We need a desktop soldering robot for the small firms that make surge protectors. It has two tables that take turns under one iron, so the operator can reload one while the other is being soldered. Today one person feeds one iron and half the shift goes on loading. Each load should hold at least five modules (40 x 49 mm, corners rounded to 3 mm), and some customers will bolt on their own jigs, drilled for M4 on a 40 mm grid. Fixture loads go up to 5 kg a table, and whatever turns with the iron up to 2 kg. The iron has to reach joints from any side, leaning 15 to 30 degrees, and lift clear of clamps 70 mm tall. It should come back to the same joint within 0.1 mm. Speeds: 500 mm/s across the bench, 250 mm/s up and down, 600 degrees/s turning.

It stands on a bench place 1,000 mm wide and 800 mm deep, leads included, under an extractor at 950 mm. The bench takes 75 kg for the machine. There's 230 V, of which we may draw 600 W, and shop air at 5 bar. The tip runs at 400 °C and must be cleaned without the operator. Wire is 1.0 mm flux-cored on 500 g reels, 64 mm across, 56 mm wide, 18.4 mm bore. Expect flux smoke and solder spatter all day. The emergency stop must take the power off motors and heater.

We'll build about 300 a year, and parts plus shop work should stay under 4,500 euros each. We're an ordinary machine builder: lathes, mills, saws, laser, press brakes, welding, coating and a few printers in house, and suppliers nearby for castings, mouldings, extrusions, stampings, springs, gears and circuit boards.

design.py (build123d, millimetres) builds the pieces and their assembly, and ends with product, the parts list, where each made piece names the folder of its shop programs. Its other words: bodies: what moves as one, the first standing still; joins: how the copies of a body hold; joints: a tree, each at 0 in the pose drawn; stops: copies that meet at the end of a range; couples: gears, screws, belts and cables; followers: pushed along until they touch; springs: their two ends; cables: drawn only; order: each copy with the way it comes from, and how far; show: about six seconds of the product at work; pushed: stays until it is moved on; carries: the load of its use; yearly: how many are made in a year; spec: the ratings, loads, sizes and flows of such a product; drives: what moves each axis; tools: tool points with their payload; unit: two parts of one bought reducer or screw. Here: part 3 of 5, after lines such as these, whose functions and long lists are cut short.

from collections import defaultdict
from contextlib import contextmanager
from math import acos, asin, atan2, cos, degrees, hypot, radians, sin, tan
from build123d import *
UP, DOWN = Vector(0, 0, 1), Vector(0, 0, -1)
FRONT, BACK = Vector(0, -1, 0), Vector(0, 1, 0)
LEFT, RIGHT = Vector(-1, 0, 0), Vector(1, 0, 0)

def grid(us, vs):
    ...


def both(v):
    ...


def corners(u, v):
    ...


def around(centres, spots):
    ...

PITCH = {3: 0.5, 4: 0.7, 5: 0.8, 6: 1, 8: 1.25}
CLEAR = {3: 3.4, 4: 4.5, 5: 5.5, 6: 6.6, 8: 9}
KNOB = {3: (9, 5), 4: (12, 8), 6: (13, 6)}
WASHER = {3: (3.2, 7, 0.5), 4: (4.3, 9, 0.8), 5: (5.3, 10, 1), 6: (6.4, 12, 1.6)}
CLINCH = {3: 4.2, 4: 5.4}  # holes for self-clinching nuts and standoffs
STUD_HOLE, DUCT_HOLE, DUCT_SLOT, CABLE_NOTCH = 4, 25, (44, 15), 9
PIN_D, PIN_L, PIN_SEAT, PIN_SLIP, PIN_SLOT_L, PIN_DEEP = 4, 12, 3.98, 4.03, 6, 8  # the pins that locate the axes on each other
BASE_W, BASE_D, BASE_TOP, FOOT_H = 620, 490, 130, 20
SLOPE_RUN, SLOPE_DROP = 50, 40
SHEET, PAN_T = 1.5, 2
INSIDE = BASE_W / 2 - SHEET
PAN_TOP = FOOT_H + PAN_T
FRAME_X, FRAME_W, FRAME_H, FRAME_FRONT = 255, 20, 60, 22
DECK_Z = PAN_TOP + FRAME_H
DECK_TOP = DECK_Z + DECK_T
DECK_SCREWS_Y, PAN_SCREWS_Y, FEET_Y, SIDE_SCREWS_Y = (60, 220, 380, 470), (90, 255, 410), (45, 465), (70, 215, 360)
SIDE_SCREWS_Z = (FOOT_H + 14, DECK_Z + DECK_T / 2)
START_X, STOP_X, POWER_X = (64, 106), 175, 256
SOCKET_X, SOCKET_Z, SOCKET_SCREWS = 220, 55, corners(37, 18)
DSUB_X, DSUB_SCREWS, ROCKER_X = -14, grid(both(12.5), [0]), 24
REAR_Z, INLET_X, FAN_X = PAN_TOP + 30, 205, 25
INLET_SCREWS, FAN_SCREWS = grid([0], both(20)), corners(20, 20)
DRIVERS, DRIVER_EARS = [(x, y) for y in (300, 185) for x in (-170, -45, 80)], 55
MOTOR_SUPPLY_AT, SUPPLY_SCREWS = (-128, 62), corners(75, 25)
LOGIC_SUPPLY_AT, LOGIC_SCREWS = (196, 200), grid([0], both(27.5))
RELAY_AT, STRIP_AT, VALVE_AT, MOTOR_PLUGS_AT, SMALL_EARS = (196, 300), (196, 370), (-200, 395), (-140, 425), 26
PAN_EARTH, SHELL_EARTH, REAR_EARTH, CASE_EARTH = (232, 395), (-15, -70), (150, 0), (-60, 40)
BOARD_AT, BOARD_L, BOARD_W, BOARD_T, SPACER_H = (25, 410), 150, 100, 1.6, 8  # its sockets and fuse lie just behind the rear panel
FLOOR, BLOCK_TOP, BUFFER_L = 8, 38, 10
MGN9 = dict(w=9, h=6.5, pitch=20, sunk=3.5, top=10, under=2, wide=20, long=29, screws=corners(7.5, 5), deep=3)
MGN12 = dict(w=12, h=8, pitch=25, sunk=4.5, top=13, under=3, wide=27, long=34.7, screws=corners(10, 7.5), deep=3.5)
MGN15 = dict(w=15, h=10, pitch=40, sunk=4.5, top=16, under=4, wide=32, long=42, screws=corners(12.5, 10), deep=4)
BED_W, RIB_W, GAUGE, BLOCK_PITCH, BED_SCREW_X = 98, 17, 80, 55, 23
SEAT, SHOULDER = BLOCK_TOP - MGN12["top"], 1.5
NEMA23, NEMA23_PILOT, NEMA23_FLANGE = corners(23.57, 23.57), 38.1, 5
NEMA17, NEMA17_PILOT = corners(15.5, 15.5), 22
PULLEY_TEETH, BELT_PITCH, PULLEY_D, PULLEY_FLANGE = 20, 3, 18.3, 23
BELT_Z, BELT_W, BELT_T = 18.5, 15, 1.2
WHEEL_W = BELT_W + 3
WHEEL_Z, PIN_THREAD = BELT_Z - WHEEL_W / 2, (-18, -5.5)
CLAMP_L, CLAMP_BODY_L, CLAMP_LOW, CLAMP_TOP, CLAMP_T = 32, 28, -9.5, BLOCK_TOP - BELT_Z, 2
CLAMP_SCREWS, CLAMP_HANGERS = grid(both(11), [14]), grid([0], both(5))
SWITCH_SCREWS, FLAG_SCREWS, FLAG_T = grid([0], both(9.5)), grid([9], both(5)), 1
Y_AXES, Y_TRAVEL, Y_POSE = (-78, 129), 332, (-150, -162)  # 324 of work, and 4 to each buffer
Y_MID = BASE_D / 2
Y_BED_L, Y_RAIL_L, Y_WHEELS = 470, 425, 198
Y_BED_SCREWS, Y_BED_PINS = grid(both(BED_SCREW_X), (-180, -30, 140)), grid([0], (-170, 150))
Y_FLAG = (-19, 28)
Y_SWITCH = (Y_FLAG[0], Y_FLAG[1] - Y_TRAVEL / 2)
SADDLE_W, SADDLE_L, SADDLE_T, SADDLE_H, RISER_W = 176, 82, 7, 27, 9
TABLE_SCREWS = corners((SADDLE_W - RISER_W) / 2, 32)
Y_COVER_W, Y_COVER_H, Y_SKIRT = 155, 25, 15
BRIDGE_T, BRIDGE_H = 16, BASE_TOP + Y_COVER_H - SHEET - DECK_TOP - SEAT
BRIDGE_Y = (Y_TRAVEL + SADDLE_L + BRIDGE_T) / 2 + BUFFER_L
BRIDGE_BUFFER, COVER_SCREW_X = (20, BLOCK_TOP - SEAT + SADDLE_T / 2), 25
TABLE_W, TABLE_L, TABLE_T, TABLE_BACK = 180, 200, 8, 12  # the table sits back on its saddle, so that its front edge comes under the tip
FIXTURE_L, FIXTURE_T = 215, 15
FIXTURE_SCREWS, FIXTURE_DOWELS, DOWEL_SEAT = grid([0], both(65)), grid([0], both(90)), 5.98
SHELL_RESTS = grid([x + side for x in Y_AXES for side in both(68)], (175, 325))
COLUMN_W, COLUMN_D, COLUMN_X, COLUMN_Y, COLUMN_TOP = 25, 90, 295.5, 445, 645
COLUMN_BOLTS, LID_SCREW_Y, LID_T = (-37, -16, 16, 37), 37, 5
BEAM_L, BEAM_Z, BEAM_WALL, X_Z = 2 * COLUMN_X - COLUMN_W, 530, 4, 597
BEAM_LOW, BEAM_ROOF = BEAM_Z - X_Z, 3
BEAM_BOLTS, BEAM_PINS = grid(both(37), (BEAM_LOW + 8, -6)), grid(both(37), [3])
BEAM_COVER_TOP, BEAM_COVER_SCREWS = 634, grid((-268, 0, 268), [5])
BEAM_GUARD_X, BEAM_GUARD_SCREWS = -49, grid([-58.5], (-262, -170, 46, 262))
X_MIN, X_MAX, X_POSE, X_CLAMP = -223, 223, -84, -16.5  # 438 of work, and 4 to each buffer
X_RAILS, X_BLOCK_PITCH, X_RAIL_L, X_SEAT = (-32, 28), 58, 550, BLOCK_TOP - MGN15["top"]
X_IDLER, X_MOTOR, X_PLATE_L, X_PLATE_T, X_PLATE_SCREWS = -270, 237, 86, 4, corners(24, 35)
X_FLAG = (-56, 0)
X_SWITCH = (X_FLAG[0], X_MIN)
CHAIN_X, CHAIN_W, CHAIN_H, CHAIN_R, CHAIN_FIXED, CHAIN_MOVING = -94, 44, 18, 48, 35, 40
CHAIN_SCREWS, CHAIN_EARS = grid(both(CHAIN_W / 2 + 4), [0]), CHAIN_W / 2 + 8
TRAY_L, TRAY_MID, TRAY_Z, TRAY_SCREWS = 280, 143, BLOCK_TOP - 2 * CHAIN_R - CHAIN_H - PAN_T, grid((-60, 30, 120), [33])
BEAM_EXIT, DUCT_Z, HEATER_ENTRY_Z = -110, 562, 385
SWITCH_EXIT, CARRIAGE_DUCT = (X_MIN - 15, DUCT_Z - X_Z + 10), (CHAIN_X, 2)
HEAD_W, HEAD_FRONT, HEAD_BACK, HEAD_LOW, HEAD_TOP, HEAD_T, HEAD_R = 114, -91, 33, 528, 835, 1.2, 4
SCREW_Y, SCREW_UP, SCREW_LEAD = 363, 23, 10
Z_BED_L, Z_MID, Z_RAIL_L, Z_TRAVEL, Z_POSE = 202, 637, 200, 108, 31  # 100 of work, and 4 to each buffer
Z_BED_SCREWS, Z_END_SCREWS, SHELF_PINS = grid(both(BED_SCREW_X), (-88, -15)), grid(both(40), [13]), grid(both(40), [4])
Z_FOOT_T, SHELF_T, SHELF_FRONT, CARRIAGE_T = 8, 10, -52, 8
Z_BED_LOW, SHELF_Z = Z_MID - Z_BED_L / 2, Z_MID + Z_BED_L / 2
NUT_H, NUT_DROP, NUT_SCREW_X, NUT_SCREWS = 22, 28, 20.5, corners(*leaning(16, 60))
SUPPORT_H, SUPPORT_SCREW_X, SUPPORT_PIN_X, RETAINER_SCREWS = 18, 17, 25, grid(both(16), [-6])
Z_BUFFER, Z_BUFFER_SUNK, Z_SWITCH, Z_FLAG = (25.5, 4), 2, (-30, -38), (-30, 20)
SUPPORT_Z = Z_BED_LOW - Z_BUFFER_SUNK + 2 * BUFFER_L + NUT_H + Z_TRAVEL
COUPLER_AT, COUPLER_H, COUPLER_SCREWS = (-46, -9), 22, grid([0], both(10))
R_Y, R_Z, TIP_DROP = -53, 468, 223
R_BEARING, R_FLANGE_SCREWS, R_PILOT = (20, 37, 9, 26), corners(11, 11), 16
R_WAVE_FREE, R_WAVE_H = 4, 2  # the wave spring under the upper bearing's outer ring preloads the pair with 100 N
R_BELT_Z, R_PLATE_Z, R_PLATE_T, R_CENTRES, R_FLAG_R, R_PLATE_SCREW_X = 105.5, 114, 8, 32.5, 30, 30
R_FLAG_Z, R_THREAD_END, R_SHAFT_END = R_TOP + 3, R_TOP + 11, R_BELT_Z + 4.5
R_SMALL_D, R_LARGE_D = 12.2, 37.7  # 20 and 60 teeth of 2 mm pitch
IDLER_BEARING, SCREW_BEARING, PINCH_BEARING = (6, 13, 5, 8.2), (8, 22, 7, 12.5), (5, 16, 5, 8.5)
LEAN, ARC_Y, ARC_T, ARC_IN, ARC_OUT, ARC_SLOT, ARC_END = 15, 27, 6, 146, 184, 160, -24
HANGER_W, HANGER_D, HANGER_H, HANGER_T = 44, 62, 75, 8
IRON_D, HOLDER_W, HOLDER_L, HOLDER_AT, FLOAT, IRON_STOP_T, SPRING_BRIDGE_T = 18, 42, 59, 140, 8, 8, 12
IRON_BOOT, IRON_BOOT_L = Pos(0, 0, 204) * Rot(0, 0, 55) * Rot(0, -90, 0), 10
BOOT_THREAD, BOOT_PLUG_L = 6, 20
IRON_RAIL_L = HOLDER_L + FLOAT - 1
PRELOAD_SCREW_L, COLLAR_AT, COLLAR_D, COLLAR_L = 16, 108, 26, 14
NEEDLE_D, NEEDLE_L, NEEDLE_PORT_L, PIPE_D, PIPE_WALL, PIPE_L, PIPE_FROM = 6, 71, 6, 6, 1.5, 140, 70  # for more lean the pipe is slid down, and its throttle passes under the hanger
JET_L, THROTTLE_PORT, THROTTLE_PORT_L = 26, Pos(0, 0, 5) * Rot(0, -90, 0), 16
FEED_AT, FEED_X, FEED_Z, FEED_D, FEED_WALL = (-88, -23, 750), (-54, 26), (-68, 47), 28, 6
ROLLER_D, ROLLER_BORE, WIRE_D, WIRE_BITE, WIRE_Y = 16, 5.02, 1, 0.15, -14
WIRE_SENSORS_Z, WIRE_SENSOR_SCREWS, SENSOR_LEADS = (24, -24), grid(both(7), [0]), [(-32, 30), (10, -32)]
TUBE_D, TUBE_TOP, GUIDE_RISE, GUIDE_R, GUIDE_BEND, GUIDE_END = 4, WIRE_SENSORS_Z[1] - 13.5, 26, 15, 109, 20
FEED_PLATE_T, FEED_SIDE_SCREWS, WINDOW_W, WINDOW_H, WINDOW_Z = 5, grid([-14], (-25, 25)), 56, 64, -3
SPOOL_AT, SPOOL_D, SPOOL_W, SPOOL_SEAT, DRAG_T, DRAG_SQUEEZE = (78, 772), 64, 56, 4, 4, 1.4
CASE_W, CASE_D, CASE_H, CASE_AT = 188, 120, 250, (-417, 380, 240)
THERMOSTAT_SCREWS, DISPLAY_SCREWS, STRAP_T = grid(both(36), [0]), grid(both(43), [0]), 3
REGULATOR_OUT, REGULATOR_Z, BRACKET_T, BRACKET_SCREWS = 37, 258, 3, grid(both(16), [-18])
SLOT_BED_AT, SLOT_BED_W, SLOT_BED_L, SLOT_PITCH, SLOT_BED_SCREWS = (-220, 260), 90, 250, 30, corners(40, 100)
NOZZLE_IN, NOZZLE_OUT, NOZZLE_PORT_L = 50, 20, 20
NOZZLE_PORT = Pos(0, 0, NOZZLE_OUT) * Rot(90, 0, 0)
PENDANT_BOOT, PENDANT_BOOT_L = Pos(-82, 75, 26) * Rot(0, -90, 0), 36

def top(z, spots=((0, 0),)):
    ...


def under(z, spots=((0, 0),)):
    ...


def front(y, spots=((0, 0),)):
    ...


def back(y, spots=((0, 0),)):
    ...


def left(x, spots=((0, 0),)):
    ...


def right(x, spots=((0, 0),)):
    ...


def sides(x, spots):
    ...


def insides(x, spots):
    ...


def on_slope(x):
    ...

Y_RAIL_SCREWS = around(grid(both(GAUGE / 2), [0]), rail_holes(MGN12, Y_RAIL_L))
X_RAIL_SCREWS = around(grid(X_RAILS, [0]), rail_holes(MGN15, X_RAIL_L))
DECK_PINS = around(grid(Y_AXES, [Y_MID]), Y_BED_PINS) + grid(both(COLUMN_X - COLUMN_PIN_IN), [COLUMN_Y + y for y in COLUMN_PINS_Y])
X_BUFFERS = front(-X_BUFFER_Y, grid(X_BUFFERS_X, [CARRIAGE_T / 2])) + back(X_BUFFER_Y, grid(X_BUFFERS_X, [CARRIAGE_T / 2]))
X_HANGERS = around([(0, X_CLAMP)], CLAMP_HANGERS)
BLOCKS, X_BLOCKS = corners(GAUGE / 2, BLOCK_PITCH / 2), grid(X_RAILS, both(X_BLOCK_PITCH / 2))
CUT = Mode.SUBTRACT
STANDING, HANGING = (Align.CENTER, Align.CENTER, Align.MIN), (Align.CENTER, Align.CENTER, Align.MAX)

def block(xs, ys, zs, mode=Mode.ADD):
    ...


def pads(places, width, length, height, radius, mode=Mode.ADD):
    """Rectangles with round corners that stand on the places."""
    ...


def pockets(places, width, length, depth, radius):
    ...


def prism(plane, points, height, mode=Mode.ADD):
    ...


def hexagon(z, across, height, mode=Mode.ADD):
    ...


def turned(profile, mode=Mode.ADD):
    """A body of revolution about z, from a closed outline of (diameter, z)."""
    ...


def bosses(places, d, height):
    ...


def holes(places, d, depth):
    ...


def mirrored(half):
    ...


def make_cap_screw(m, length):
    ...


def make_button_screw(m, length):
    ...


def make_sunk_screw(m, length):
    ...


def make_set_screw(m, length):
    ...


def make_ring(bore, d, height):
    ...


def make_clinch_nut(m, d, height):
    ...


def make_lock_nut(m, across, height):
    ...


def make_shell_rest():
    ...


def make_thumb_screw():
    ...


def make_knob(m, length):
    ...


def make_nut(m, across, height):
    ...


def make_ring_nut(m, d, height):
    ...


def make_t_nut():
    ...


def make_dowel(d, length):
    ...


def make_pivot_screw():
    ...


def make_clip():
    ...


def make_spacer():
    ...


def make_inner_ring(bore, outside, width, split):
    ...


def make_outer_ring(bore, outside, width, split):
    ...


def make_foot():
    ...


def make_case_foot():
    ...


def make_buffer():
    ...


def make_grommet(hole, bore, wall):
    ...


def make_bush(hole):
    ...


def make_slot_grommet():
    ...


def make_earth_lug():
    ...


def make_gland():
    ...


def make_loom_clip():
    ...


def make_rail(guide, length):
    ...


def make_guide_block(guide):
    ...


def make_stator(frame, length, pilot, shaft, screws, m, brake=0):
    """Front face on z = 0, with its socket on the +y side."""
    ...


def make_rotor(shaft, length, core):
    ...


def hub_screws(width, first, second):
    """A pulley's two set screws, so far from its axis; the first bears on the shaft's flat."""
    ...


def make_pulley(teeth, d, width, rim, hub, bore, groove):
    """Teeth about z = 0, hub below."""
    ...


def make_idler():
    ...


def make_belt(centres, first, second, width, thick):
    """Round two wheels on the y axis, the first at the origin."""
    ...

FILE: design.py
def make_ball_screw():
    collar = SUPPORT_Z - Z_BED_LOW
    with BuildPart() as p:
        turned([(0, -6), (5.2, -6), (6.005, -5.6), (6.005, 0), (8, 0), (8, 2), (12, 2), (12, collar + 4), (8, collar + 4), (8, collar + 30),
                (6, collar + 30), (6, collar + 41.6), (5.2, collar + 42), (0, collar + 42)])
        block(both(3), (-3, -2.5), (collar + 31, collar + 42), CUT)  # flat for the coupling's set screw
    return p.part


def make_ball_nut():
    with BuildPart() as p:
        turned([(12.06, -NUT_H), (23.96, -NUT_H), (23.96, 0), (40, 0), (40, 6), (12.06, 6)])
        block(both(20), both(14), both(NUT_H), Mode.INTERSECT)
        holes(top(6, NUT_SCREWS), CLEAR[3], 6)
    return p.part


def make_coupling():
    with BuildPart() as p:
        turned([(6, 0), (20, 0), (20, 9), (17, 9), (17, 16), (20, 16), (20, 25), (8, 25), (8, 12.5), (6, 12.5)])
        holes(right(10, grid([0], (4.5, 20.5))), 3, 10)
    return p.part


def make_home_switch():
    with BuildPart() as p:
        block(both(6.7), both(13), (0, 3))
        block(both(6.7), both(3.2), (3, 22))
        block(both(2.5), both(3.2), (13, 22), CUT)
        holes(top(3, SWITCH_SCREWS), CLEAR[3], 3)
    return p.part


def make_chain_end():
    with BuildPart() as p:
        block(both(CHAIN_W / 2), both(12), (0, CHAIN_H))
        block(both(CHAIN_EARS), both(6), (0, 3))
        block(both(CHAIN_W / 2 - 2), both(12), (1.5, CHAIN_H - 1.5), CUT)
        holes(top(3, CHAIN_SCREWS), CLEAR[3], 3)
    return p.part


# ---- Soldering parts
def make_iron():
    with BuildPart() as p:
        turned([(0, 20), (9, 20), (9, 82), (14, 85), (14, 100), (IRON_D, 104), (IRON_D, 212), (13, 216), (0, 216)])
        bosses([IRON_BOOT], 13, IRON_BOOT_L)
        bosses([IRON_BOOT], 12, IRON_BOOT_L + BOOT_THREAD)
        hexagon(88, 15, 9)
    return p.part


def make_iron_collar():
    """With the two knurled screws that lock the heater cartridge."""
    middle = [(0, COLLAR_L / 2)]
    with BuildPart() as p:
        turned([(0, 0), (COLLAR_D - 4, 0), (COLLAR_D, 2), (COLLAR_D, COLLAR_L), (0, COLLAR_L)])
        bosses(sides(0, middle), 4, COLLAR_D / 2 + 3)
        bosses(sides(COLLAR_D / 2 + 3, middle), 10, 5)
        holes(top(COLLAR_L), IRON_D, COLLAR_L)
    return p.part


def make_boot_plug():
    with BuildPart() as p:
        turned([(12, 0), (15, 0), (15, 9), (14, 9), (14, BOOT_PLUG_L), (0, BOOT_PLUG_L), (0, BOOT_THREAD + 0.5), (12, BOOT_THREAD + 0.5)])
    return p.part


def make_iron_coupler():
    with BuildPart() as p:
        block(both(8), both(13.5), (0, 3))
        block(both(8), both(6.5), (0, COUPLER_H))
        holes(top(3, COUPLER_SCREWS), CLEAR[3], 3)
    return p.part


def make_iron_tip():
    with BuildPart() as p:
        turned([(0, 0.3), (1.6, 0.3), (6, 11), (6, 20), (0, 20)])
    return p.part


def make_feed_needle():
    with BuildPart() as p:
        turned([(1.3, 6), (2.2, 6), (2.2, 20), (NEEDLE_D, 26), (NEEDLE_D, NEEDLE_L - 10), (9, NEEDLE_L - 8), (9, NEEDLE_L), (1.3, NEEDLE_L)])
        holes(top(NEEDLE_L), 6, NEEDLE_PORT_L)
    return p.part


def make_tube_fitting():
    with BuildPart() as p:
        turned([(0, -5), (6, -5), (6, 0), (9, 0), (9, 14), (0, 14)])
        hexagon(0, 10, 7)
        holes(top(14), TUBE_D - 0.05, 8)  # its collet
        holes(under(-5), TUBE_D + 0.1, 11)
    return p.part


def make_air_throttle():
    """On the blow pipe's top, with the hose's port at its side and the needle's knob above."""
    with BuildPart() as p:
        turned([(0, -5), (10, -5), (10, 0), (14, 0), (14, 10), (5, 10), (5, 14), (10, 14), (10, 18), (0, 18)])
        hexagon(-4, 13, 4)
        hexagon(10, 8, 2)
        bosses([THROTTLE_PORT], 9, THROTTLE_PORT_L)
        holes(under(-5), PIPE_D + 0.1, 5)
        holes(under(0), 3, 8)
        holes([THROTTLE_PORT * Pos(0, 0, THROTTLE_PORT_L)], 2.5, THROTTLE_PORT_L)
    return p.part


def make_blow_jet():
    with BuildPart() as p:
        turned([(PIPE_D + 0.1, -7), (10, -7), (10, 4), (13, 6), (13, 11), (8, 14), (4, JET_L), (2, JET_L), (2, 0), (PIPE_D + 0.1, 0)])
        hexagon(0, 12, 4)
        holes(top(4), 2, 4)
    return p.part


def make_air_nozzle():
    with BuildPart() as p:
        turned([(0, -NOZZLE_IN), (4, -NOZZLE_IN), (4, -8), (8, -8), (8, 0), (11, 0), (11, NOZZLE_OUT + 6), (0, NOZZLE_OUT + 6)])
        hexagon(0, 12, 5)
        bosses([NOZZLE_PORT], 10, NOZZLE_PORT_L)
        holes(under(-NOZZLE_IN), 2.5, NOZZLE_IN + NOZZLE_OUT)
        holes([NOZZLE_PORT * Pos(0, 0, NOZZLE_PORT_L)], 3, NOZZLE_PORT_L + 2)
    return p.part


def make_wire_sensor():
    with BuildPart() as p:
        block(both(10.5), both(4), (0, 3))
        block(both(3.5), both(13), (0, 13))
        holes(back(13, [(0, -WIRE_Y - FEED_WALL)]), 1.6, 26)
        holes(top(3, WIRE_SENSOR_SCREWS), CLEAR[3], 3)
    return p.part


def make_spool():
    with BuildPart() as p:
        turned([(18.4, 0), (SPOOL_D, 0), (SPOOL_D, 3), (50, 3), (50, SPOOL_W - 3), (SPOOL_D, SPOOL_W - 3), (SPOOL_D, SPOOL_W), (18.4, SPOOL_W)])
    return p.part


# ---- Electrics and air
def button_body(depth):
    turned([(0, -depth), (19, -depth), (19, -14), (22, -14), (22, 0), (0, 0)])


def make_start_button():
    with BuildPart() as p:
        button_body(34)
        pads(top(0), 27, 31, 5, 2)
    return p.part


def make_start_cap():
    with BuildPart() as p:
        pads(top(5), 22, 26, 3, 2)
        fillet(p.edges().group_by(Axis.Z)[-1], 1)
    return p.part


def make_stop_button():
    with BuildPart() as p:
        turned([(0, 0), (28, 0), (28, 7), (20, 7), (20, 13), (36, 13), (36, 24), (0, 24)])
        fillet(p.edges().group_by(Axis.Z)[-1], 5)
        button_body(38)
    return p.part


def make_power_button():
    with BuildPart() as p:
        turned([(0, 0), (27, 0), (24, 2.5), (20, 2.5), (20, 1), (16, 1), (16, 2.5), (9, 2.5), (9, 2), (5, 2), (5, 2.5), (0, 2.5)])
        button_body(32)
    return p.part


def make_rocker_switch():
    with BuildPart() as p:
        block(both(9.5), both(6.35), (-11, 0))
        block(both(3.9), both(2.4), (-17.1, -11))
        block(both(10.5), both(7.5), (0, 2))
        prism(Plane.XZ.offset(-5), [(-8.3, 2), (8.3, 2), (8.3, 5.1), (-8.3, 3)], 10)
        prism(Plane.XZ.offset(-2), mirrored([(9.5, -6), (10.05, -SHEET - 0.05)]), 4)
    return p.part


def make_serial_socket():
    with BuildPart() as p:
        pads(under(0), 31, 12.5, 4, 1)
        pads(top(-10), 17, 9, 16, 2.5)
        holes(top(0, DSUB_SCREWS), 3, 4)
        holes(top(6, [(1.37 * k, 1.4 if k % 2 == 0 else -1.4) for k in range(-4, 5)]), 1.1, 4)
    return p.part


def make_mains_inlet():
    with BuildPart() as p:
        block(both(23.5), both(13.5), (-45, 0))
        pads(top(0), 52, 48, 3, 6)
        pockets(top(3, [(10, 0)]), 20, 24, 16, 3)
        block((-21, -9), both(9), (3, 6))
        holes(top(3, INLET_SCREWS), CLEAR[3], 3)
    return p.part


def make_fan():
    with BuildPart() as p:
        pads(top(0), 50, 50, 15, 4)
        turned([(24, 2), (47, 2), (47, 15), (24, 15)], CUT)
        with PolarLocations(17.5, 6):
            Cylinder(5.5, 2, align=STANDING, mode=CUT)
        holes(top(15, FAN_SCREWS), 4.3, 15)
    return p.part


def make_supply(length, width, screws, m):
    """Enclosed supply, with its terminals on the step at +x."""
    with BuildPart() as p:
        block(both(length / 2), both(width / 2), (0, 30))
        block((length / 2 - 14, length / 2), both(width / 2 - 3), (18, 30), CUT)
        holes(under(0, screws), m, 6)
    return p.part


def ears(reach, width):
    block(both(reach + 4), both(width / 2), (0, 3))
    holes(top(3, grid(both(reach), [0])), CLEAR[4], 3)


def make_driver():
    with BuildPart() as p:
        ears(DRIVER_EARS, 76)
        block(both(50), (-38, 28), (3, 34))
        for xs in ((-46, -12), (8, 46)):
            block(xs, (28, 38), (12, 26))  # signal plug, power and motor plug
    return p.part


def make_relay():
    with BuildPart() as p:
        ears(SMALL_EARS, 16)
        block(both(20), both(16), (0, 30))
    return p.part


def make_terminal_strip():
    with BuildPart() as p:
        ears(SMALL_EARS, 16)
        block(both(21), both(11), (0, 18))
    return p.part


def make_air_valve():
    with BuildPart() as p:
        ears(SMALL_EARS, 18)
        block(both(21), both(11), (0, 36))
        bosses(top(36), 20, 16)
        holes(back(11, grid((-14, 0, 14), [REAR_Z - PAN_TOP])), 3, 12)
    return p.part


def make_thermostat():
    with BuildPart() as p:
        block(both(30.5), both(12.5), (-60, 0))
        pads(top(0), 79, 31, 3, 2)
        pockets(top(3), 58, 22, 0.6, 1)
        holes(top(3, THERMOSTAT_SCREWS), CLEAR[3], 3)
    return p.part


def make_display():
    with BuildPart() as p:
        block(both(37.5), both(16.5), (-20, 0))
        pads(top(0), 93, 39, 3, 2)
        pockets(top(3), 72, 30, 0.6, 1)
        holes(top(3, DISPLAY_SCREWS), CLEAR[3], 3)
    return p.part


def make_keypad():
    with BuildPart() as p:
        pads(top(0), 52, 46, 1, 2)
        pads(top(1, grid((-18, -6, 6, 18), (-16.5, -5.5, 5.5, 16.5))), 8, 7, 1.2, 1)
    return p.part


def make_alarm_lamp():
    with BuildPart() as p:
        turned([(0, -20), (12, -20), (12, 0), (18, 0), (18, 3), (12, 7), (0, 7)])
    return p.part


def make_round_plug(d):
    with BuildPart() as p:
        turned([(0, -10), (12, -10), (12, 0), (16, 0), (16, 6), (d, 6), (d, 18), (d - 5, 18), (d - 5, 34), (9, 42), (0, 42)])
    return p.part


def make_regulator():
    with BuildPart() as p:
        pads(under(0), 40, 40, 52, 5)
        bosses(top(0), 30, 12)
        bosses(front(-20, [(0, -32)]), 30, 14)  # gauge
        holes(front(-34, [(0, -32)]), 26, 1)
        bosses(right(20, [(0, -26)]) + back(20, [(0, -26)]), 15, 12)  # inlet, outlet
        holes(right(32, [(0, -26)]) + back(32, [(0, -26)]), 4, 34)
    return p.part


def make_regulator_knob():
    with BuildPart() as p:
        turned([(0, 12), (24, 12), (24, 16), (29, 16), (28, 46), (24, 50), (0, 50)])
    return p.part


def make_regulator_bowl():
    with BuildPart() as p:
        turned([(0, -52), (36, -52), (34, -100), (24, -109), (9, -109), (7, -123), (0, -123)])
    return p.part


def make_start_box():
    with BuildPart() as p:
        pads(top(0), 74, 68, 35, 5)
    return p.part


def make_start_box_lid():
    with BuildPart() as p:
        pads(top(35), 74, 68, 30, 5)
        fillet(p.edges().group_by(Axis.Z)[-1], 2.5)
    return p.part


def make_start_box_button():
    with BuildPart() as p:
        turned([(0, 65), (29, 65), (29, 72), (23, 73), (23, 76), (19, 77), (0, 77)])
    return p.part


def make_pendant():
    with BuildPart() as p:
        with BuildSketch() as outline:
            Polygon(*mirrored([(73, -110), (73, 10), (82, 35), (82, 110), (45, 110), (32, 98)]), align=None)
            fillet(outline.vertices(), 16)
        extrude(amount=45)
        fillet(p.edges().group_by(Axis.Z)[-1] + p.edges().group_by(Axis.Z)[0], 6)
        pockets(top(45, [(0, -5)]), 128, 190, 2, 10)
        pockets(under(0, [(0, -5)]), 124, 180, 2, 10)
        bosses(top(30, [(0, 100)]), 12, 24)  # stylus holder
    return p.part


def make_pendant_boot():
    with BuildPart() as p:
        turned([(0, 0), (20, 0), (20, 14), (16, 16), (11, PENDANT_BOOT_L), (0, PENDANT_BOOT_L)])
    return p.part


def make_pendant_face():
    with BuildPart() as p:
        pads(top(43, [(0, -5)]), 128, 190, 2, 10)
        pockets(top(45, [(0, -12)]), 92, 152, 2, 2)
        pads(top(45, grid(both(55), range(-70, 51, 24))), 10, 15, 1, 2)
    return p.part


def make_pendant_screen():
    with BuildPart() as p:
        pads(top(43, [(0, -12)]), 92, 152, 1.2, 2)
    return p.part


# ---- The pieces
ALU, EXTRUDED, STEEL, STAINLESS, BRASS = "aluminium 6061-T6", "aluminium 6063-T6", "steel DC01", "stainless steel 304", "brass C360"
WHITE, ANODISED, BLACK = "#dedcd4 paint", "aluminium", "black plastic"

MADE = {
    (STEEL, WHITE): ["Shell", "Rear panel", "Beam cover", "Beam guard", "Chain tray", "Head cover", "Hood", "Feeder lid", "Controller case", "Controller back"],
    ("aluminium 5052-H32", WHITE): ["Y cover"],
    (ALU, WHITE): ["Feeder body"],
    (STEEL, "zinc steel"): ["Pan", "Belt plate", "Bearing retainer", "R spacer", "Spool collar", "Controller strap"],
    ("mild steel S235", "zinc steel"): ["X motor plate"],
    (STEEL, "#5d6660 paint"): ["Socket plate"],
    (STEEL, "black paint"): ["Regulator bracket"],
    (STEEL, "blackened steel"): ["Setting bracket"],
    (STAINLESS, "stainless steel"): ["Flag", "R flag", "R stop ring", "Belt guard", "Heat guard", "Wire guide", "Dross box", "Dross tray", "Dross lid"],
    (EXTRUDED, ANODISED): ["Y bed", "Z bed", "Left column", "Right column", "Beam", "X carriage", "Slot bed", "Hanger"],
    (ALU, ANODISED): ["Frame bar", "Deck", "Belt block", "Cover bridge", "Saddle", "Table", "Beam lid", "Z foot",
                      "Screw support", "Nut bracket", "Head shelf", "Z slide", "R housing", "R motor plate", "R motor mount", "Arc plate",
                      "Arm bracket", "Feeder plate", "Pinch block", "Spool spindle", "Controller bar"],
    (ALU, "dark grey anodised"): ["Iron saddle", "Iron cap", "Iron stop", "Spring bridge"],
    (ALU, "black anodised"): ["Arm link", "Cross link"],
    ("phenolic laminate", "#93392c plastic"): ["Fixture"],
    ("steel C45", "blackened steel"): ["Idler pin", "Idler spacer", "Screw spacer", "R sleeve", "Feed roller", "Elbow stud"],
    ("stainless steel 303", "stainless steel"): ["R shaft"],
    (BRASS, "brass"): ["Swivel post"],
    ("brass C260", "brass"): ["Blow pipe"],
    ("spring steel", "steel"): ["Iron spring", "Pinch spring"],
    ("acrylic", "clear"): ["Feeder pane"],
    ("FR4", "green plastic"): ["Motion board", "Head board"],
}
pieces = {name: {"folder": name.lower().replace(" ", "_"), "material": material, "finish": finish} for (material, finish), names in MADE.items() for name in names}
makers = {name: (globals()["make_" + piece["folder"]],) for name, piece in pieces.items()}


def threads(places, d, length, pitch=None, male=False):
    return [{"male": male, "d": d, "pitch": pitch or PITCH[d], "from": p.position, "to": (p * Pos(0, 0, -length)).position} for p in places]


def buy(name, what, maker, *sizes, finish=None, grams=None, material=None, **more):
    makers[name] = (maker, *sizes)
    pieces[name] = {"bought": what, **{key: v for key, v in dict(finish=finish, grams=grams, material=material).items() if v}, **more}


def buy_bearing(name, what, sizes):
    buy(name + " inner ring", what, make_inner_ring, *sizes, finish="steel")
    buy(name + " outer ring", what, make_outer_ring, *sizes, finish="steel")


def buy_motor(name, what, frame, length, out, grams, brake=0):
    pilot, shaft, screws, m = (NEMA23_PILOT, 8, NEMA23, None) if frame == 57 else (NEMA17_PILOT, 5, NEMA17, 3)
    buy(name + " stator", what, make_stator, frame, length, pilot, shaft, screws, m, brake, finish="black paint", grams=grams[0],
        threads=threads(top(0, screws), m, 4.5) if m else [])
    buy(name + " rotor", what, make_rotor, shaft, out, pilot, finish="steel", grams=grams[1])


def buy_pulley(name, what, teeth, d, width, rim, hub, bore, groove):
    buy(name, what, make_pulley, teeth, d, width, rim, hub, bore, groove, finish=ANODISED, material=ALU,
        threads=threads(hub_screws(width, hub / 2, hub / 2), 3, (hub - bore) / 2))


def screw(kind, m, length):
    standard, maker = {"Cap": ("ISO4762", make_cap_screw), "Button": ("ISO7380", make_button_screw),
                       "Sunk": ("ISO10642", make_sunk_screw), "Set": ("ISO4026", make_set_screw)}[kind]
    buy(name := f"{kind} screw M{m}x{length}", f"{standard} M{m}x{length}", maker, m, length, finish="stainless steel" if kind == "Button" else None)
    return name


def knob(m, length):
    buy(name := f"Knob M{m}x{length}", f"knurled thumb screw M{m} x {length}, head {KNOB[m][0]}", make_knob, m, length,
        finish="blackened steel", material="free-cutting steel 11SMnPb30", threads=threads(top(0), m, length, male=True))
    return name


pieces["R shaft"]["threads"] = threads(top(R_THREAD_END), 20, 9, 1, male=True)
for size, guide, grams in ((9, MGN9, 16), (12, MGN12, 34), (15, MGN15, 59)):
    buy(f"Guide block {size}", f"linear guide MGN{size}C", make_guide_block, guide, finish="steel", grams=grams, threads=threads(top(guide["top"], guide["screws"]), 3, guide["deep"]))
for name, guide, length in (("Y rail", MGN12, Y_RAIL_L), ("X rail", MGN15, X_RAIL_L), ("Z rail", MGN12, Z_RAIL_L), ("Iron rail", MGN9, IRON_RAIL_L)):
    buy(name, f"linear guide MGN{guide['w']}C", make_rail, guide, length, finish="steel", material="bearing steel 100Cr6")
buy_motor("Axis motor", "stepper motor NEMA 23, 57 x 56, shaft 8 x 25, 1.2 N m, 3 A", 57, 56, 25, (520, 180))
buy_motor("Z motor", "stepper motor NEMA 23, 57 x 51, shaft 8 x 21, 0.9 N m, 2.8 A, with 24 V power-off brake", 57, 51, 21, (750, 170), brake=32)
buy_motor("Small motor", "stepper motor NEMA 17, 42 x 48, 0.45 N m, 1.7 A", 42, 48, 24, (280, 70))
buy_bearing("Idler bearing", "BEARING 686", IDLER_BEARING)
buy_bearing("Pinch bearing", "BEARING 625", PINCH_BEARING)
buy_bearing("Screw bearing", "angular-contact ball bearing 708, 8 x 22 x 7", SCREW_BEARING)
buy_bearing("R bearing", "sealed ball bearing 6904, 20 x 37 x 9", R_BEARING)
buy("R wave spring", f"bearing preload wave spring for a 37 bore, {R_WAVE_FREE} free, 100 N at {R_WAVE_H}", make_ring, 30, 36.5, R_WAVE_H, finish="blackened steel", material="spring steel", grams=1.5)
buy_pulley("Axis pulley", "timing pulley HTD 3M, 20 teeth, bore 8", PULLEY_TEETH, PULLEY_D, BELT_W + 1, PULLEY_FLANGE, 19, 8, 1.8)
buy_pulley("R motor pulley", "timing pulley GT2, 20 teeth, bore 5", 20, R_SMALL_D, 7, 16, 16, 5, 1.1)
buy_pulley("R shaft pulley", "timing pulley GT2, 60 teeth, bore 16", 60, R_LARGE_D, 7, 42, 26, 16, 1.1)
buy("Idler", "timing idler pulley HTD 3M, 20 teeth, with seats for two 686", make_idler, finish=ANODISED, material=ALU)
buy("Y belt", f"timing belt HTD 3M, 15 wide, cut to {4 * Y_WHEELS // BELT_PITCH + PULLEY_TEETH} teeth", make_belt, 2 * Y_WHEELS, PULLEY_D, PULLEY_D, BELT_W, BELT_T, finish="black rubber", material="rubber")
buy("X belt", f"timing belt HTD 3M, 15 wide, cut to {2 * (X_MOTOR - X_IDLER) // BELT_PITCH + PULLEY_TEETH} teeth", make_belt, X_MOTOR - X_IDLER, PULLEY_D, PULLEY_D, BELT_W, BELT_T, finish="black rubber", material="rubber")
buy("R belt", "timing belt 150 GT2, 6 wide", make_belt, R_CENTRES, R_LARGE_D, R_SMALL_D, 6, 0.8, finish="black rubber", material="rubber")
buy("Ball screw", "ball screw 12 x 10 with nut, ends machined", make_ball_screw, finish="steel", material="steel C45", threads=threads(top(SUPPORT_Z - Z_BED_LOW + 30), 8, 11, 1, male=True))
buy("Ball nut", "ball screw 12 x 10 with nut, ends machined", make_ball_nut, finish="steel", material="steel C45")
buy("Coupling", "flexible shaft coupling 20 x 25, bores 6 and 8", make_coupling, finish=ANODISED, material=ALU, threads=threads(right(10, grid([0], (4.5, 20.5))), 3, 6))
buy("Thin nut M8", "ISO4035 M8x1", make_nut, 8, 13, 4)
buy("Thin nut M6", "ISO4035 M6", make_nut, 6, 10, 3.2)
buy("Nut M4", "ISO4032 M4", make_nut, 4, 7, 3.2)
for m, across, height in ((4, 7, 3.2), (6, 10, 5.2)):
    buy(f"Lock nut M{m}", f"ISO10511 M{m}", make_lock_nut, m, across, height)
for m, sizes in WASHER.items():
    buy(f"Washer M{m}", f"ISO7089 M{m}", make_ring, *sizes)
for m, d, height in ((3, 6.3, 1.5), (4, 7.9, 2)):
    buy(f"Clinch nut M{m}", f"CLINCH M{m}", make_clinch_nut, m, d, height)
buy("Standoff", "STANDOFF M3x10", make_ring, 3, CLINCH[3], PAN_T + SPACER_H)
buy("Earth stud", "STUD M4x10", make_ring, 0, STUD_HOLE, 10)
buy("Shell rest", "rubber bobbin 20 x 35 with M6 stud", make_shell_rest, finish="black rubber", grams=22, threads=threads(top(0), 6, 10, male=True))
buy("R locknut", "bearing locknut KM4, M20 x 1", make_ring_nut, 20, 32, 6, finish="steel", material="steel C45", threads=threads(top(6), 20, 6, 1))
for m, d, height, pitch in ((12, 19, 4, 1.5), (22, 29, 5, 1), (30, 39, 8, 1.5)):
    buy(f"Panel nut M{m}", f"panel ring nut M{m} x {pitch}", make_ring_nut, m, d, height, finish=BLACK, material="PA6-GF30", threads=threads(top(height), m, height, pitch))
buy("Thumb screw", "knurled thumb screw M4 x 8, head 12", make_thumb_screw, finish="stainless steel", material=STAINLESS, threads=threads(top(0), 4, 8, male=True))
buy("T nut", "T-slot nut M4, slot 6", make_t_nut, finish="zinc steel", material="mild steel S235", threads=threads(top(1), 4, 5))
for name, d, length in (("Dowel", 6, 16), ("Locating pin", PIN_D, PIN_L), ("Arc pin", 6, ARC_T + HANGER_T), ("Release pin", PIN_D, 30)):
    buy(name, f"ISO2338 {d}x{length}", make_dowel, d, length)
buy("Pivot screw", "shoulder screw ISO 7379, 6 x 10, M5", make_pivot_screw, finish="blackened steel", material="alloy steel 42CrMo4", threads=threads(top(0), 5, 6, male=True))
buy("Drag washer", "soft open-cell PU foam washer 18 x 30 x 4", make_ring, 18, 30, DRAG_T, finish="#d8d2c0 paint", material="foam")
buy("Case foot", "FOOT 16x6", make_case_foot, finish="black rubber")
buy("Idler clip", "DIN6799 5", make_clip)
buy("Board spacer", "hex spacer M3 x 8, male and female", make_spacer, finish="brass", material=BRASS, threads=threads(top(0), 3, 5, male=True) + threads(top(SPACER_H), 3, 6))
buy("Foot", "rubber machine foot 42 x 22 with M8 stud", make_foot, finish="black rubber", grams=45, threads=threads(top(16), 8, 16, male=True))
buy("Buffer", "urethane buffer 10 x 10 with M4 stud", make_buffer, finish="black rubber", grams=2, threads=threads(top(0), 4, 6, male=True))
buy("Hose grommet", "rubber grommet for a 10 hole", make_grommet, 10, 7, SHEET, finish="black rubber", material="rubber")
buy("Loom grommet", "rubber grommet for a 22 hole", make_grommet, 22, 19.5, HEAD_T, finish="black rubber", material="rubber")
buy("Lead bush", "push-in rubber grommet for a 6.6 hole", make_bush, CLEAR[6], finish="black rubber", material="rubber")
buy("Duct bush", "push-in rubber grommet for a 25 hole", make_bush, DUCT_HOLE, finish="black rubber", material="rubber")
buy("Slot grommet", "push-in rubber grommet for a 44 x 15 slot", make_slot_grommet, finish="black rubber", material="rubber")
buy("Lock washer", "toothed lock washer M4, DIN 6798", make_ring, 4.3, 8, 0.5, finish="zinc steel", material="spring steel")
buy("Earth lug", "crimp ring lug M4 for 1.5 mm2", make_earth_lug, finish="zinc steel", material="brass C260")
buy("Gland", "GLAND M12", make_gland, finish=BLACK)
buy("Loom clip", "stand-off cable ring 21, M3", make_loom_clip, finish=BLACK, material="PA6", threads=threads(under(0), 3, 9))
buy("Home switch", "slotted optical switch 5 to 24 V, NPN", make_home_switch, finish=BLACK, grams=4)
buy("Chain end", "end link of drag chain 15 x 40 inside, R 48, with cable tie comb", make_chain_end, finish=BLACK, material="PA6")
buy("Iron", "soldering iron 24 V 150 W with thermocouple and plated tip", make_iron, finish="#6b5a40 paint", grams=130,
    threads=threads([IRON_BOOT * Pos(0, 0, IRON_BOOT_L + BOOT_THREAD)], 12, BOOT_THREAD, 1, male=True))
buy("Iron tip", "soldering iron 24 V 150 W with thermocouple and plated tip", make_iron_tip, finish="chrome", grams=4)
buy("Iron collar", pieces["Iron"]["bought"], make_iron_collar, finish="brass", grams=38)
buy("Boot plug", "keyed round plug M12 x 1, five pins, 12 A", make_boot_plug, finish=BLACK, grams=10, threads=threads(under(0), 12, BOOT_THREAD + 0.5, 1))
buy("Iron coupler", "pluggable terminal block, keyed, three poles of 12 A and a thermocouple pair", make_iron_coupler, finish="green plastic", grams=12)
buy("Feed needle", "solder feed needle, 1.3 bore, M6 port", make_feed_needle, finish="blackened steel", material=STAINLESS, threads=threads(top(NEEDLE_L), 6, NEEDLE_PORT_L))
buy("Tube fitting", "pass-through push-in fitting M6 for 4 tube", make_tube_fitting, finish="brass", material=BRASS, threads=threads(top(0), 6, 5, male=True))
buy("Air throttle", "miniature elbow flow control with needle knob for 4 tube, solder socket 6", make_air_throttle, finish="brass", material=BRASS)
buy("Blow jet", "air jet, 2 bore, solder socket 6", make_blow_jet, finish="brass", material=BRASS)
buy("Air nozzle", "bulkhead air nozzle M8 x 1 with elbow for 4 tube", make_air_nozzle, finish="brass", material=BRASS, threads=threads(top(0), 8, 8, 1, male=True))
buy("Wire sensor", "optical wire sensor 24 V for 0.5 to 1.2 wire", make_wire_sensor, finish=BLACK, grams=5)
buy("Spool", "reel of flux-cored solder wire 1.0, 500 g", make_spool, finish="#3a7a4a plastic", grams=530)
for name, what, maker, finish, grams in (("Start button", "push button 22, rectangular head, 24 V", make_start_button, "dark grey plastic", 22),
                                         ("Stop button", "emergency stop button 22, latching, two NC contacts", make_stop_button, "#c8202c plastic", 50),
                                         ("Power button", "metal push button 22, latching, 250 V 10 A", make_power_button, "stainless steel", 35)):
    buy(name, what, maker, finish=finish, grams=grams, threads=threads(top(0), 22, 14, 1, male=True))
buy("Start cap", pieces["Start button"]["bought"], make_start_cap, finish="#3d8a62 plastic", grams=2)
buy("Rocker switch", "SWITCH rocker", make_rocker_switch, finish=BLACK)
buy("Serial socket", "D-sub 9 panel socket with M3 inserts", make_serial_socket, finish="zinc steel", grams=9, threads=threads(top(0, DSUB_SCREWS), 3, 4))
buy("Mains inlet", "IEC C14 mains inlet with fuse, switch and filter, 250 V 6 A", make_mains_inlet, finish=BLACK, grams=90)
buy("Fan", "fan 50 x 15, 24 V 2 W", make_fan, finish=BLACK, grams=28)
for name, what, grams in (("Motor supply", "power supply 230 V to 36 V 250 W, enclosed", 760), ("Heater supply", "power supply 230 V to 24 V 200 W, enclosed", 660)):
    buy(name, what, make_supply, 215, 115, SUPPLY_SCREWS, 4, finish="zinc steel", grams=grams, threads=threads(under(0, SUPPLY_SCREWS), 4, 6))
buy("Logic supply", "power supply 230 V to 24 V 35 W, enclosed", make_supply, 82, 99, LOGIC_SCREWS, 3, finish="zinc steel", grams=230, threads=threads(under(0, LOGIC_SCREWS), 3, 6))
buy("Driver", "stepper driver 20 to 50 V, 4.2 A, with ready output", make_driver, finish="black paint", grams=250)
buy("Stop relay", "relay with force-guided contacts, two NO of 250 V 10 A and one NC, coil 24 V", make_relay, finish=BLACK, grams=60)
buy("Terminal strip", "covered terminal strip, 300 V 20 A", make_terminal_strip, finish=BLACK, grams=35)
buy("Motor plugs", "pluggable terminal strip with four keyed plugs of four poles, 12 A", make_terminal_strip, finish="green plastic", grams=45)
buy("Air valve", "solenoid valve 2/2, 24 V 3 W, normally closed, with push-in inlet and two outlets", make_air_valve, finish=ANODISED, grams=110)
buy("Thermostat", "PID temperature controller 24 V 10 A with display, RS-485 port and over-temperature cut-out", make_thermostat, finish="#4a524e plastic", grams=110)
buy("Display", "LCD terminal 24 V with keypad input and RS-485 port", make_display, finish="#2c3230 plastic", grams=70)
buy("Keypad", "self-adhesive membrane keypad 4 x 4", make_keypad, finish="#55585a plastic", grams=8, material="PC")
buy("Alarm lamp", "panel lamp 12, 24 V", make_alarm_lamp, finish="#b03030 plastic", grams=8, threads=threads(top(0), 12, 10, 1.5, male=True))
# No plug fits another's socket.
for name, what, d in (("Iron plug", "round six-pin socket with its plug, 5 A a pin", 21), ("Sensor plug", "round two-pin thermocouple socket with its plug", 17),
                      ("Pendant plug", "round eight-pin socket with its plug", 19), ("Start box plug", "round three-pin socket with its plug", 18)):
    buy(name, what, make_round_plug, d, finish=BLACK, grams=30, threads=threads(top(0), 12, 10, 1.5, male=True))
FILTER, START_BOX, PENDANT = "air filter regulator AFR2000 with gauge and fittings", "one-button start box 24 V", "teach pendant 24 V with touch screen"
buy("Regulator", FILTER, make_regulator, finish="dark grey paint", grams=190, threads=threads(top(12), 30, 12, 1.5, male=True))
buy("Regulator knob", FILTER, make_regulator_knob, finish=BLACK, grams=20)
buy("Regulator bowl", FILTER, make_regulator_bowl, finish="#e4e2da plastic", grams=40)
buy("Start box", START_BOX, make_start_box, finish=BLACK, grams=80)
buy("Start box lid", START_BOX, make_start_box_lid, finish="#e89a1c plastic", grams=45)
buy("Start box button", START_BOX, make_start_box_button, finish="#9db5a0 plastic", grams=15)
buy("Pendant", PENDANT, make_pendant, finish="black rubber", grams=480)
buy("Pendant boot", PENDANT, make_pendant_boot, finish="#9a9c98 plastic", grams=12)
buy("Pendant face", PENDANT, make_pendant_face, finish="#b4b8bc plastic", grams=40)
buy("Pendant screen", PENDANT, make_pendant_screen, finish="#e4e6e2 plastic", grams=80)

# ---- Where each copy stands, what it moves with, and the order of assembly
places, bodies, joins, order = defaultdict(list), defaultdict(list, frame=[]), [], []
benches = [order]


def copy(piece, body, place):
    places[piece].append(place)
    bodies[body].append(name := f"{piece}-{len(places[piece])}")
    return name


def step(names, way=None, travel=60, **how):
    benches[-1].append({"put": names, **({"from": way, "travel": travel} if way is not None else {}), **how})
    return names


def put(piece, body, place, way=None, travel=60, **how):
    return step([copy(piece, body, place)], way, travel, **how)[0]


def outward(place):
    return Vector(*(round(v, 6) + 0 for v in Plane(place).z_dir))


def fit(piece, body, frame, spots, travel=30):
    """Copies that go in along their own axis, one step for each direction."""
    ways = defaultdict(list)
    for site in spots:
        ways[tuple(outward(frame * site))].append(copy(piece, body, frame * site))
    return [name for way, names in ways.items() for name in step(names, way, travel)]


def screws(kind, m, length, body, frame, spots):
    return fit(screw(kind, m, length), body, frame, spots, length + 2)


def washer_screws(kind, m, length, body, frame, spots):
    fit(f"Washer M{m}", body, frame, spots, 5)
    screws(kind, m, length, body, frame, [site * Pos(0, 0, WASHER[m][2]) for site in spots])


def pressed(piece, host, body, frame, spots, travel=8):
    joins.extend([name, host, "press"] for name in fit(piece, body, frame, spots, travel))


def pins(host, body, frame, spots):
    pressed("Locating pin", host, body, frame, [site * Pos(0, 0, -PIN_L / 2) for site in spots], PIN_L)


def earth(host, place, wall=SHEET):
    """A flush stud with its lug, on a spot that is masked from the coat."""
    joins.append([put("Earth stud", "frame", place * Pos(0, 0, -wall), -outward(place), 12), host, "press"])
    for piece, z in (("Lock washer", 0), ("Earth lug", 0.5), ("Nut M4", 1.3)):
        fit(piece, "frame", place, top(z), 12)


@contextmanager
def group(name, way=None, travel=60, **how):
    benches.append(steps := [])
    yield
    benches.pop()
    benches[-1].append({"group": name, "steps": steps})
    step(["@" + name], way, travel, **how)


def bearing(name, inner, outer, place, way):
    return step([copy(name + " inner ring", inner, place), copy(name + " outer ring", outer, place)], way, 120)


def motor(name, fixed, turning, place, flat=0, way=None):
    return step([copy(name + " stator", fixed, place), copy(name + " rotor", turning, place * Rot(0, 0, flat))], way)


def panel_part(names, place, m, wall=SHEET):
    step([copy(name, "frame", place) for name in names], outward(place), 50)
    fit(f"Panel nut M{m}", "frame", place, under(-wall), 40 if m > 12 else 22)


def rails(piece, guide, frame, lines, fixings, blocks, seat, fixed, moving, travel):
    step([copy(piece, fixed, frame * site) for site in top(seat, lines)], outward(frame))
    screws("Cap", 3, 10 if guide is MGN12 else 12, fixed, frame, top(seat + guide["h"] - guide["sunk"], fixings))
    along = Plane(frame).y_dir
    for row in sorted({y for _, y in blocks}):
        step([copy(f"Guide block {guide['w']}", moving, frame * Pos(x, y, seat)) for x, y in blocks if y == row], along, travel)


def idler(axis, frame, y, host, underside=0):
    joins.append([put("Idler pin", "frame", frame * Pos(0, y, FLOOR), UP), host, "press"])
    fit("Washer M6", "frame", frame, under(underside, [(0, y)]), 20)
    fit("Lock nut M6", "frame", frame, under(underside - WASHER[6][2], [(0, y)]), 20)
    wheel = frame * Pos(0, y, WHEEL_Z)
    with group(axis + " idler", UP):
        rim = put("Idler", axis + " idler", frame * Pos(0, y, BELT_Z))
        for z, way in ((0, DOWN), (WHEEL_W - IDLER_BEARING[2], UP)):
            joins.append([bearing("Idler bearing", "frame", axis + " idler", wheel * Pos(0, 0, z), way)[1], rim, "press"])
            if way is DOWN:
                put("Idler spacer", "frame", wheel * Pos(0, 0, IDLER_BEARING[2]), UP)
    put("Idler clip", "frame", wheel * Pos(0, 0, WHEEL_W + 0.22), -Plane(frame).x_dir, 12)


def axis_motor(axis, frame, y, z, turn):
    motor("Axis motor", "frame", axis + " rotor", frame * Pos(0, y, z) * Rot(0, 0, turn), -turn)
    put("Axis pulley", axis + " rotor", pulley := frame * Pos(0, y, BELT_Z), UP)
    screws("Set", 3, 5, axis + " rotor", pulley, hub_screws(BELT_W + 1, 8.5, 9))


def belt(piece, frame, start, pose, moving, turn=0):
    clamp, face = frame * Pos(0, pose, BELT_Z) * Rot(0, 0, turn), PULLEY_D / 2 + BELT_T
    put(piece, "frame", frame * Pos(0, start, BELT_Z), in_place="threaded")
    put("Belt block", moving, clamp, UP)
    put("Belt plate", moving, clamp * right(face)[0], UP)
    screws("Button", 3, 8, moving, clamp, right(face + CLAMP_T, CLAMP_SCREWS))


def home_switch(body, place):
    fit("Home switch", body, place, top(0))
    screws("Cap", 3, 8, body, place, top(3, SWITCH_SCREWS))


def flag(body, place):
    put("Flag", body, place, -outward(place))
    screws("Button", 3, 6, body, place, under(-FLAG_T, FLAG_SCREWS))


def board(piece, body, place, spots):
    put(piece, body, place * Pos(0, 0, SPACER_H), UP)
    screws("Button", 3, 6, body, place, top(SPACER_H + BOARD_T, spots))


WORLD, FACING = Location(), Rot(90, 0, 0)
SHELL, REAR = Pos(0, 0, BASE_TOP), Pos(0, BASE_D, REAR_Z)
Y_FRAMES = [Pos(x, Y_MID, DECK_TOP) for x in Y_AXES]
X_FRAME = Pos(0, COLUMN_Y, X_Z) * Rot(0, 0, -90)
HEAD = Pos(X_POSE, SCREW_Y, 0)
Z_FRAME = HEAD * Pos(0, SCREW_UP, Z_MID) * FACING
WRIST = HEAD * Pos(0, R_Y, R_Z)
TIP = WRIST * Pos(0, 0, -TIP_DROP)
IRON = TIP * Rot(0, LEAN, 0)
FEEDER, CASE = HEAD * Pos(*FEED_AT), Pos(*CASE_AT)
SPINDLE = HEAD * left(-HEAD_W / 2 - FEED_PLATE_T, [SPOOL_AT])[0]
REGULATOR = Pos(COLUMN_X + COLUMN_W / 2, COLUMN_Y, REGULATOR_Z)
COVER_TOP = BASE_TOP + Y_COVER_H
TABLES = list(zip(("Y1", "Y2"), ("left table", "right table"), Y_FRAMES, Y_POSE))

# Frame and Y modules. Set screws, the R locknut and all screws on moving bodies go in with medium threadlocker.
put("Deck", "frame", Pos(0, 0, DECK_Z))
step([copy("Frame bar", "frame", Pos(x, 0, PAN_TOP)) for x in both(FRAME_X)], DOWN)
screws("Cap", 6, 25, "frame", WORLD, top(DECK_TOP, grid(both(FRAME_X), DECK_SCREWS_Y)))
pins("Deck-1", "frame", WORLD, top(DECK_TOP, DECK_PINS))
fit("Shell rest", "frame", WORLD, top(DECK_TOP, SHELL_RESTS))
for k, site in enumerate(insides(FRAME_X - FRAME_W / 2, [(COLUMN_Y, PAN_TOP + FRAME_H / 2)]), 1):
    pressed("Duct bush", f"Frame bar-{k}", "frame", WORLD, [site])
for (axis, table, frame, pose), turn in zip(TABLES, (90, -90)):
    trough = put("Y bed", "frame", frame, UP)
    screws("Cap", 6, 20, "frame", frame, top(FLOOR, Y_BED_SCREWS))
    idler(axis, frame, -Y_WHEELS, trough)
    with group(axis + " motor", DOWN, 120):
        axis_motor(axis, frame, Y_WHEELS, 0, turn)
    washer_screws("Cap", 4, 20, "frame", frame, top(FLOOR, around([(0, Y_WHEELS)], NEMA23)))
    fit("Lock nut M4", "frame", frame, under(-NEMA23_FLANGE, around([(0, Y_WHEELS)], NEMA23)), 60)
    belt("Y belt", frame, -Y_WHEELS, pose, table)
    home_switch("frame", frame * Pos(*Y_SWITCH, FLOOR))
    rails("Y rail", MGN12, frame, grid(both(GAUGE / 2), [0]), Y_RAIL_SCREWS, around([(0, pose)], BLOCKS), SEAT, "frame", table, 450)
    for turn in (0, 180):
        bridge = frame * Rot(0, 0, turn) * Pos(0, -BRIDGE_Y, SEAT)
        put("Cover bridge", "frame", bridge, UP)
        screws("Cap", 4, 30, "frame", bridge, top(22, grid(both(GAUGE / 2), [0])))
        fit("Buffer", "frame", bridge, back(BRIDGE_T / 2, [BRIDGE_BUFFER]), 10)

# Shell, tables and fixtures
with group("shell", UP, 150):
    pressed("Clinch nut M3", put("Shell", "frame", SHELL), "frame", WORLD, back(SHEET - SLOPE_RUN, around([(SOCKET_X, SOCKET_Z)], SOCKET_SCREWS)))
    earth("Shell-1", SHELL * right(-INSIDE, [SHELL_EARTH])[0] * Rot(0, 0, -90))
    for x in START_X:
        panel_part(["Start button", "Start cap"], SHELL * on_slope(x), 22)
    panel_part(["Stop button"], SHELL * on_slope(STOP_X), 22)
    panel_part(["Power button"], SHELL * on_slope(POWER_X), 22)
    sockets = front(-SLOPE_RUN, [(SOCKET_X, SOCKET_Z)])[0]
    with group("socket plate", FRONT):
        put("Socket plate", "frame", sockets)
        put("Serial socket", "frame", sockets * Pos(DSUB_X, 0, 0), BACK)
        screws("Button", 3, 5, "frame", sockets, top(SHEET, around([(DSUB_X, 0)], DSUB_SCREWS)))
        joins.append([put("Rocker switch", "frame", sockets * Pos(ROCKER_X, 0, SHEET) * Rot(0, 0, 90), FRONT), "Socket plate-1", "snap"])
    screws("Button", 3, 5, "frame", sockets, top(SHEET, SOCKET_SCREWS))
    put("Slot bed", "frame", SHELL * Pos(*SLOT_BED_AT), UP)
    screws("Button", 4, 8, "frame", SHELL, under(-SHEET, around([SLOT_BED_AT], SLOT_BED_SCREWS)))
screws("Button", 4, 8, "frame", WORLD, sides(BASE_W / 2, grid(SIDE_SCREWS_Y, SIDE_SCREWS_Z[1:])))
for axis, table, frame, pose in TABLES:
    saddle = frame * Pos(0, pose, BLOCK_TOP)
    with group(axis + " saddle", UP):
        put("Saddle", table, saddle)
        flag(table, saddle * Pos(*Y_FLAG))
    screws("Cap", 3, 10, table, saddle, top(SADDLE_T, around(BLOCKS, MGN12["screws"])))
    screws("Sunk", 4, 16, table, saddle, top(SADDLE_T, CLAMP_HANGERS))
    put("Y cover", "frame", cover := frame * Pos(0, 0, COVER_TOP - DECK_TOP), UP)
    screws("Button", 3, 8, "frame", cover, top(0, corners(COVER_SCREW_X, BRIDGE_Y)))
    plate = put("Table", table, level := saddle * Pos(0, TABLE_BACK, SADDLE_H), UP)
    screws("Cap", 4, 12, table, saddle, top(SADDLE_H + TABLE_T - 4.2, TABLE_SCREWS))
    joins += [[dowel, plate, "press"] for dowel in fit("Dowel", table, level, top(0, FIXTURE_DOWELS))]
    put("Fixture", table, level * Pos(0, 0, TABLE_T), UP)
    screws("Cap", 4, 16, table, level, top(TABLE_T + FIXTURE_T - 6, FIXTURE_SCREWS))

# Bridge
CARRIAGE = X_FRAME * Pos(0, X_POSE, BLOCK_TOP)
with group("bridge", UP, 80):
    put("Beam", "frame", X_FRAME)
    idler("X", X_FRAME, X_IDLER, "Beam-1", BEAM_ROOF)
    plate = X_FRAME * Pos(0, X_MOTOR, BEAM_ROOF - X_PLATE_T)
    with group("X motor", DOWN, 120):
        axis_motor("X", X_FRAME, X_MOTOR, BEAM_ROOF - X_PLATE_T, 180)
        put("X motor plate", "frame", plate, UP)
        fit("Lock washer", "frame", plate, under(-NEMA23_FLANGE, NEMA23), 5)
        washer_screws("Cap", 4, 10, "frame", plate, under(-NEMA23_FLANGE - 0.5, NEMA23))
    washer_screws("Cap", 4, 16, "frame", plate, under(0, X_PLATE_SCREWS))
    belt("X belt", X_FRAME, X_IDLER, X_POSE + X_CLAMP, "head", 180)
    rails("X rail", MGN15, X_FRAME, grid(X_RAILS, [0]), X_RAIL_SCREWS, around([(0, X_POSE)], X_BLOCKS), X_SEAT, "frame", "head", 450)
    home_switch("frame", X_FRAME * Pos(*X_SWITCH, FLOOR))
    pressed("Lead bush", "Beam-1", "frame", X_FRAME, under(BEAM_ROOF, [X_SWITCH]) + left(-COLUMN_D / 2, [SWITCH_EXIT]))
    pressed("Duct bush", "Beam-1", "frame", X_FRAME, left(-COLUMN_D / 2, [(BEAM_EXIT, DUCT_Z - X_Z)]))
    put("Beam guard", "frame", X_FRAME, UP)
    screws("Button", 3, 6, "frame", X_FRAME, top(FLOOR + SHEET, BEAM_GUARD_SCREWS))
    pins("Beam-1", "frame", X_FRAME, front(-BEAM_L / 2, BEAM_PINS) + back(BEAM_L / 2, BEAM_PINS))
    for piece, way in (("Left column", LEFT), ("Right column", RIGHT)):
        put(piece, "frame", Pos(way.X * COLUMN_X, COLUMN_Y, DECK_TOP), way)
    screws("Cap", 6, 30, "frame", WORLD, sides(COLUMN_X + COLUMN_W / 2 - 7, around([(COLUMN_Y, X_Z)], BEAM_BOLTS)))
screws("Cap", 8, 30, "frame", WORLD, under(DECK_Z, grid(both(COLUMN_X), [COLUMN_Y + y for y in COLUMN_BOLTS])))
put("Beam cover", "frame", cover := X_FRAME * Pos(COLUMN_D / 2, 0, 0), FRONT)
screws("Button", 3, 8, "frame", cover, right(SHEET, BEAM_COVER_SCREWS))
tray, link = X_FRAME * Pos(-COLUMN_D / 2, TRAY_MID, TRAY_Z), X_FRAME * Pos(CHAIN_X, CHAIN_FIXED, TRAY_Z + PAN_T)
with group("chain tray", BACK):
    pressed("Clinch nut M3", put("Chain tray", "frame", tray), "frame", link, under(-PAN_T, CHAIN_SCREWS))
screws("Button", 4, 6, "frame", tray, left(-PAN_T, TRAY_SCREWS))
put("Chain end", "frame", link, UP)
screws("Button", 3, 8, "frame", link, top(3, CHAIN_SCREWS))
with group("carriage", UP, 150):
    pressed("Slot grommet", put("X carriage", "head", CARRIAGE), "head", CARRIAGE, [Pos(*CARRIAGE_DUCT, CARRIAGE_T) * Rot(0, 0, 90)])
    fit("Buffer", "head", CARRIAGE, X_BUFFERS, 10)
    flag("head", CARRIAGE * Pos(*X_FLAG) * Rot(0, 0, 180))
    put("Chain end", "head", link := CARRIAGE * under(0, [(CHAIN_X, CHAIN_MOVING)])[0], DOWN)
    screws("Button", 3, 8, "head", link, top(3, CHAIN_SCREWS))
screws("Cap", 3, 8, "head", CARRIAGE, top(CARRIAGE_T - 3.5, around(X_BLOCKS, MGN15["screws"])))
screws("Sunk", 4, 16, "head", CARRIAGE, top(CARRIAGE_T, X_HANGERS))
put("Beam lid", "frame", lid := Pos(0, COLUMN_Y, COLUMN_TOP), UP)
screws("Sunk", 5, 16, "frame", lid, top(LID_T, corners(COLUMN_X, LID_SCREW_Y)))

# Z
put("Z bed", "head", Z_FRAME, FRONT)
screws("Sunk", 5, 16, "head", Z_FRAME, top(FLOOR, Z_BED_SCREWS))
SUPPORT, NUT = HEAD * Pos(0, 0, SUPPORT_Z), HEAD * Pos(0, 0, Z_MID + Z_POSE - NUT_DROP + NUT_H / 2)
pins("Z bed-1", "head", HEAD, front(SCREW_UP - FLOOR, grid(both(SUPPORT_PIN_X), [SUPPORT_Z + SUPPORT_H / 2])) + top(SHELF_Z, SHELF_PINS))
COUPLING = SUPPORT * Pos(0, 0, 30) * Rot(0, 0, -90)

with group("ball screw", FRONT, 80):
    step([copy("Ball screw", "Z rotor", HEAD * Pos(0, 0, Z_BED_LOW)), copy("Ball nut", "slide", NUT)])
    put("Nut bracket", "slide", NUT * Pos(0, 0, -NUT_H), DOWN, 130)
    screws("Cap", 3, 12, "slide", NUT, top(6, NUT_SCREWS))
    with group("screw support", UP):
        put("Screw support", "head", SUPPORT)
        for k in (2, 1):
            bearing("Screw bearing", "Z rotor", "head", SUPPORT * Pos(0, 0, SUPPORT_H - k * SCREW_BEARING[2]), UP)
        put("Bearing retainer", "head", SUPPORT * Pos(0, 0, SUPPORT_H), UP)
        screws("Button", 3, 8, "head", SUPPORT, top(SUPPORT_H + PAN_T, RETAINER_SCREWS))
        fit("Buffer", "head", SUPPORT, under(0, [Z_BUFFER]))
    put("Screw spacer", "Z rotor", SUPPORT * Pos(0, 0, SUPPORT_H), UP)
    for z in (4, 8):  # jammed on each other
        put("Thin nut M8", "Z rotor", SUPPORT * Pos(0, 0, SUPPORT_H + z), UP)
    joins.append([bearing("Idler bearing", "Z rotor", "head", HEAD * Pos(0, 0, Z_BED_LOW - IDLER_BEARING[2]), DOWN)[0], "Ball screw-1", "press"])
    put("Coupling", "Z rotor", COUPLING, UP)
    screws("Set", 3, 5, "Z rotor", COUPLING, right(7.5, [(0, 4.5)]))
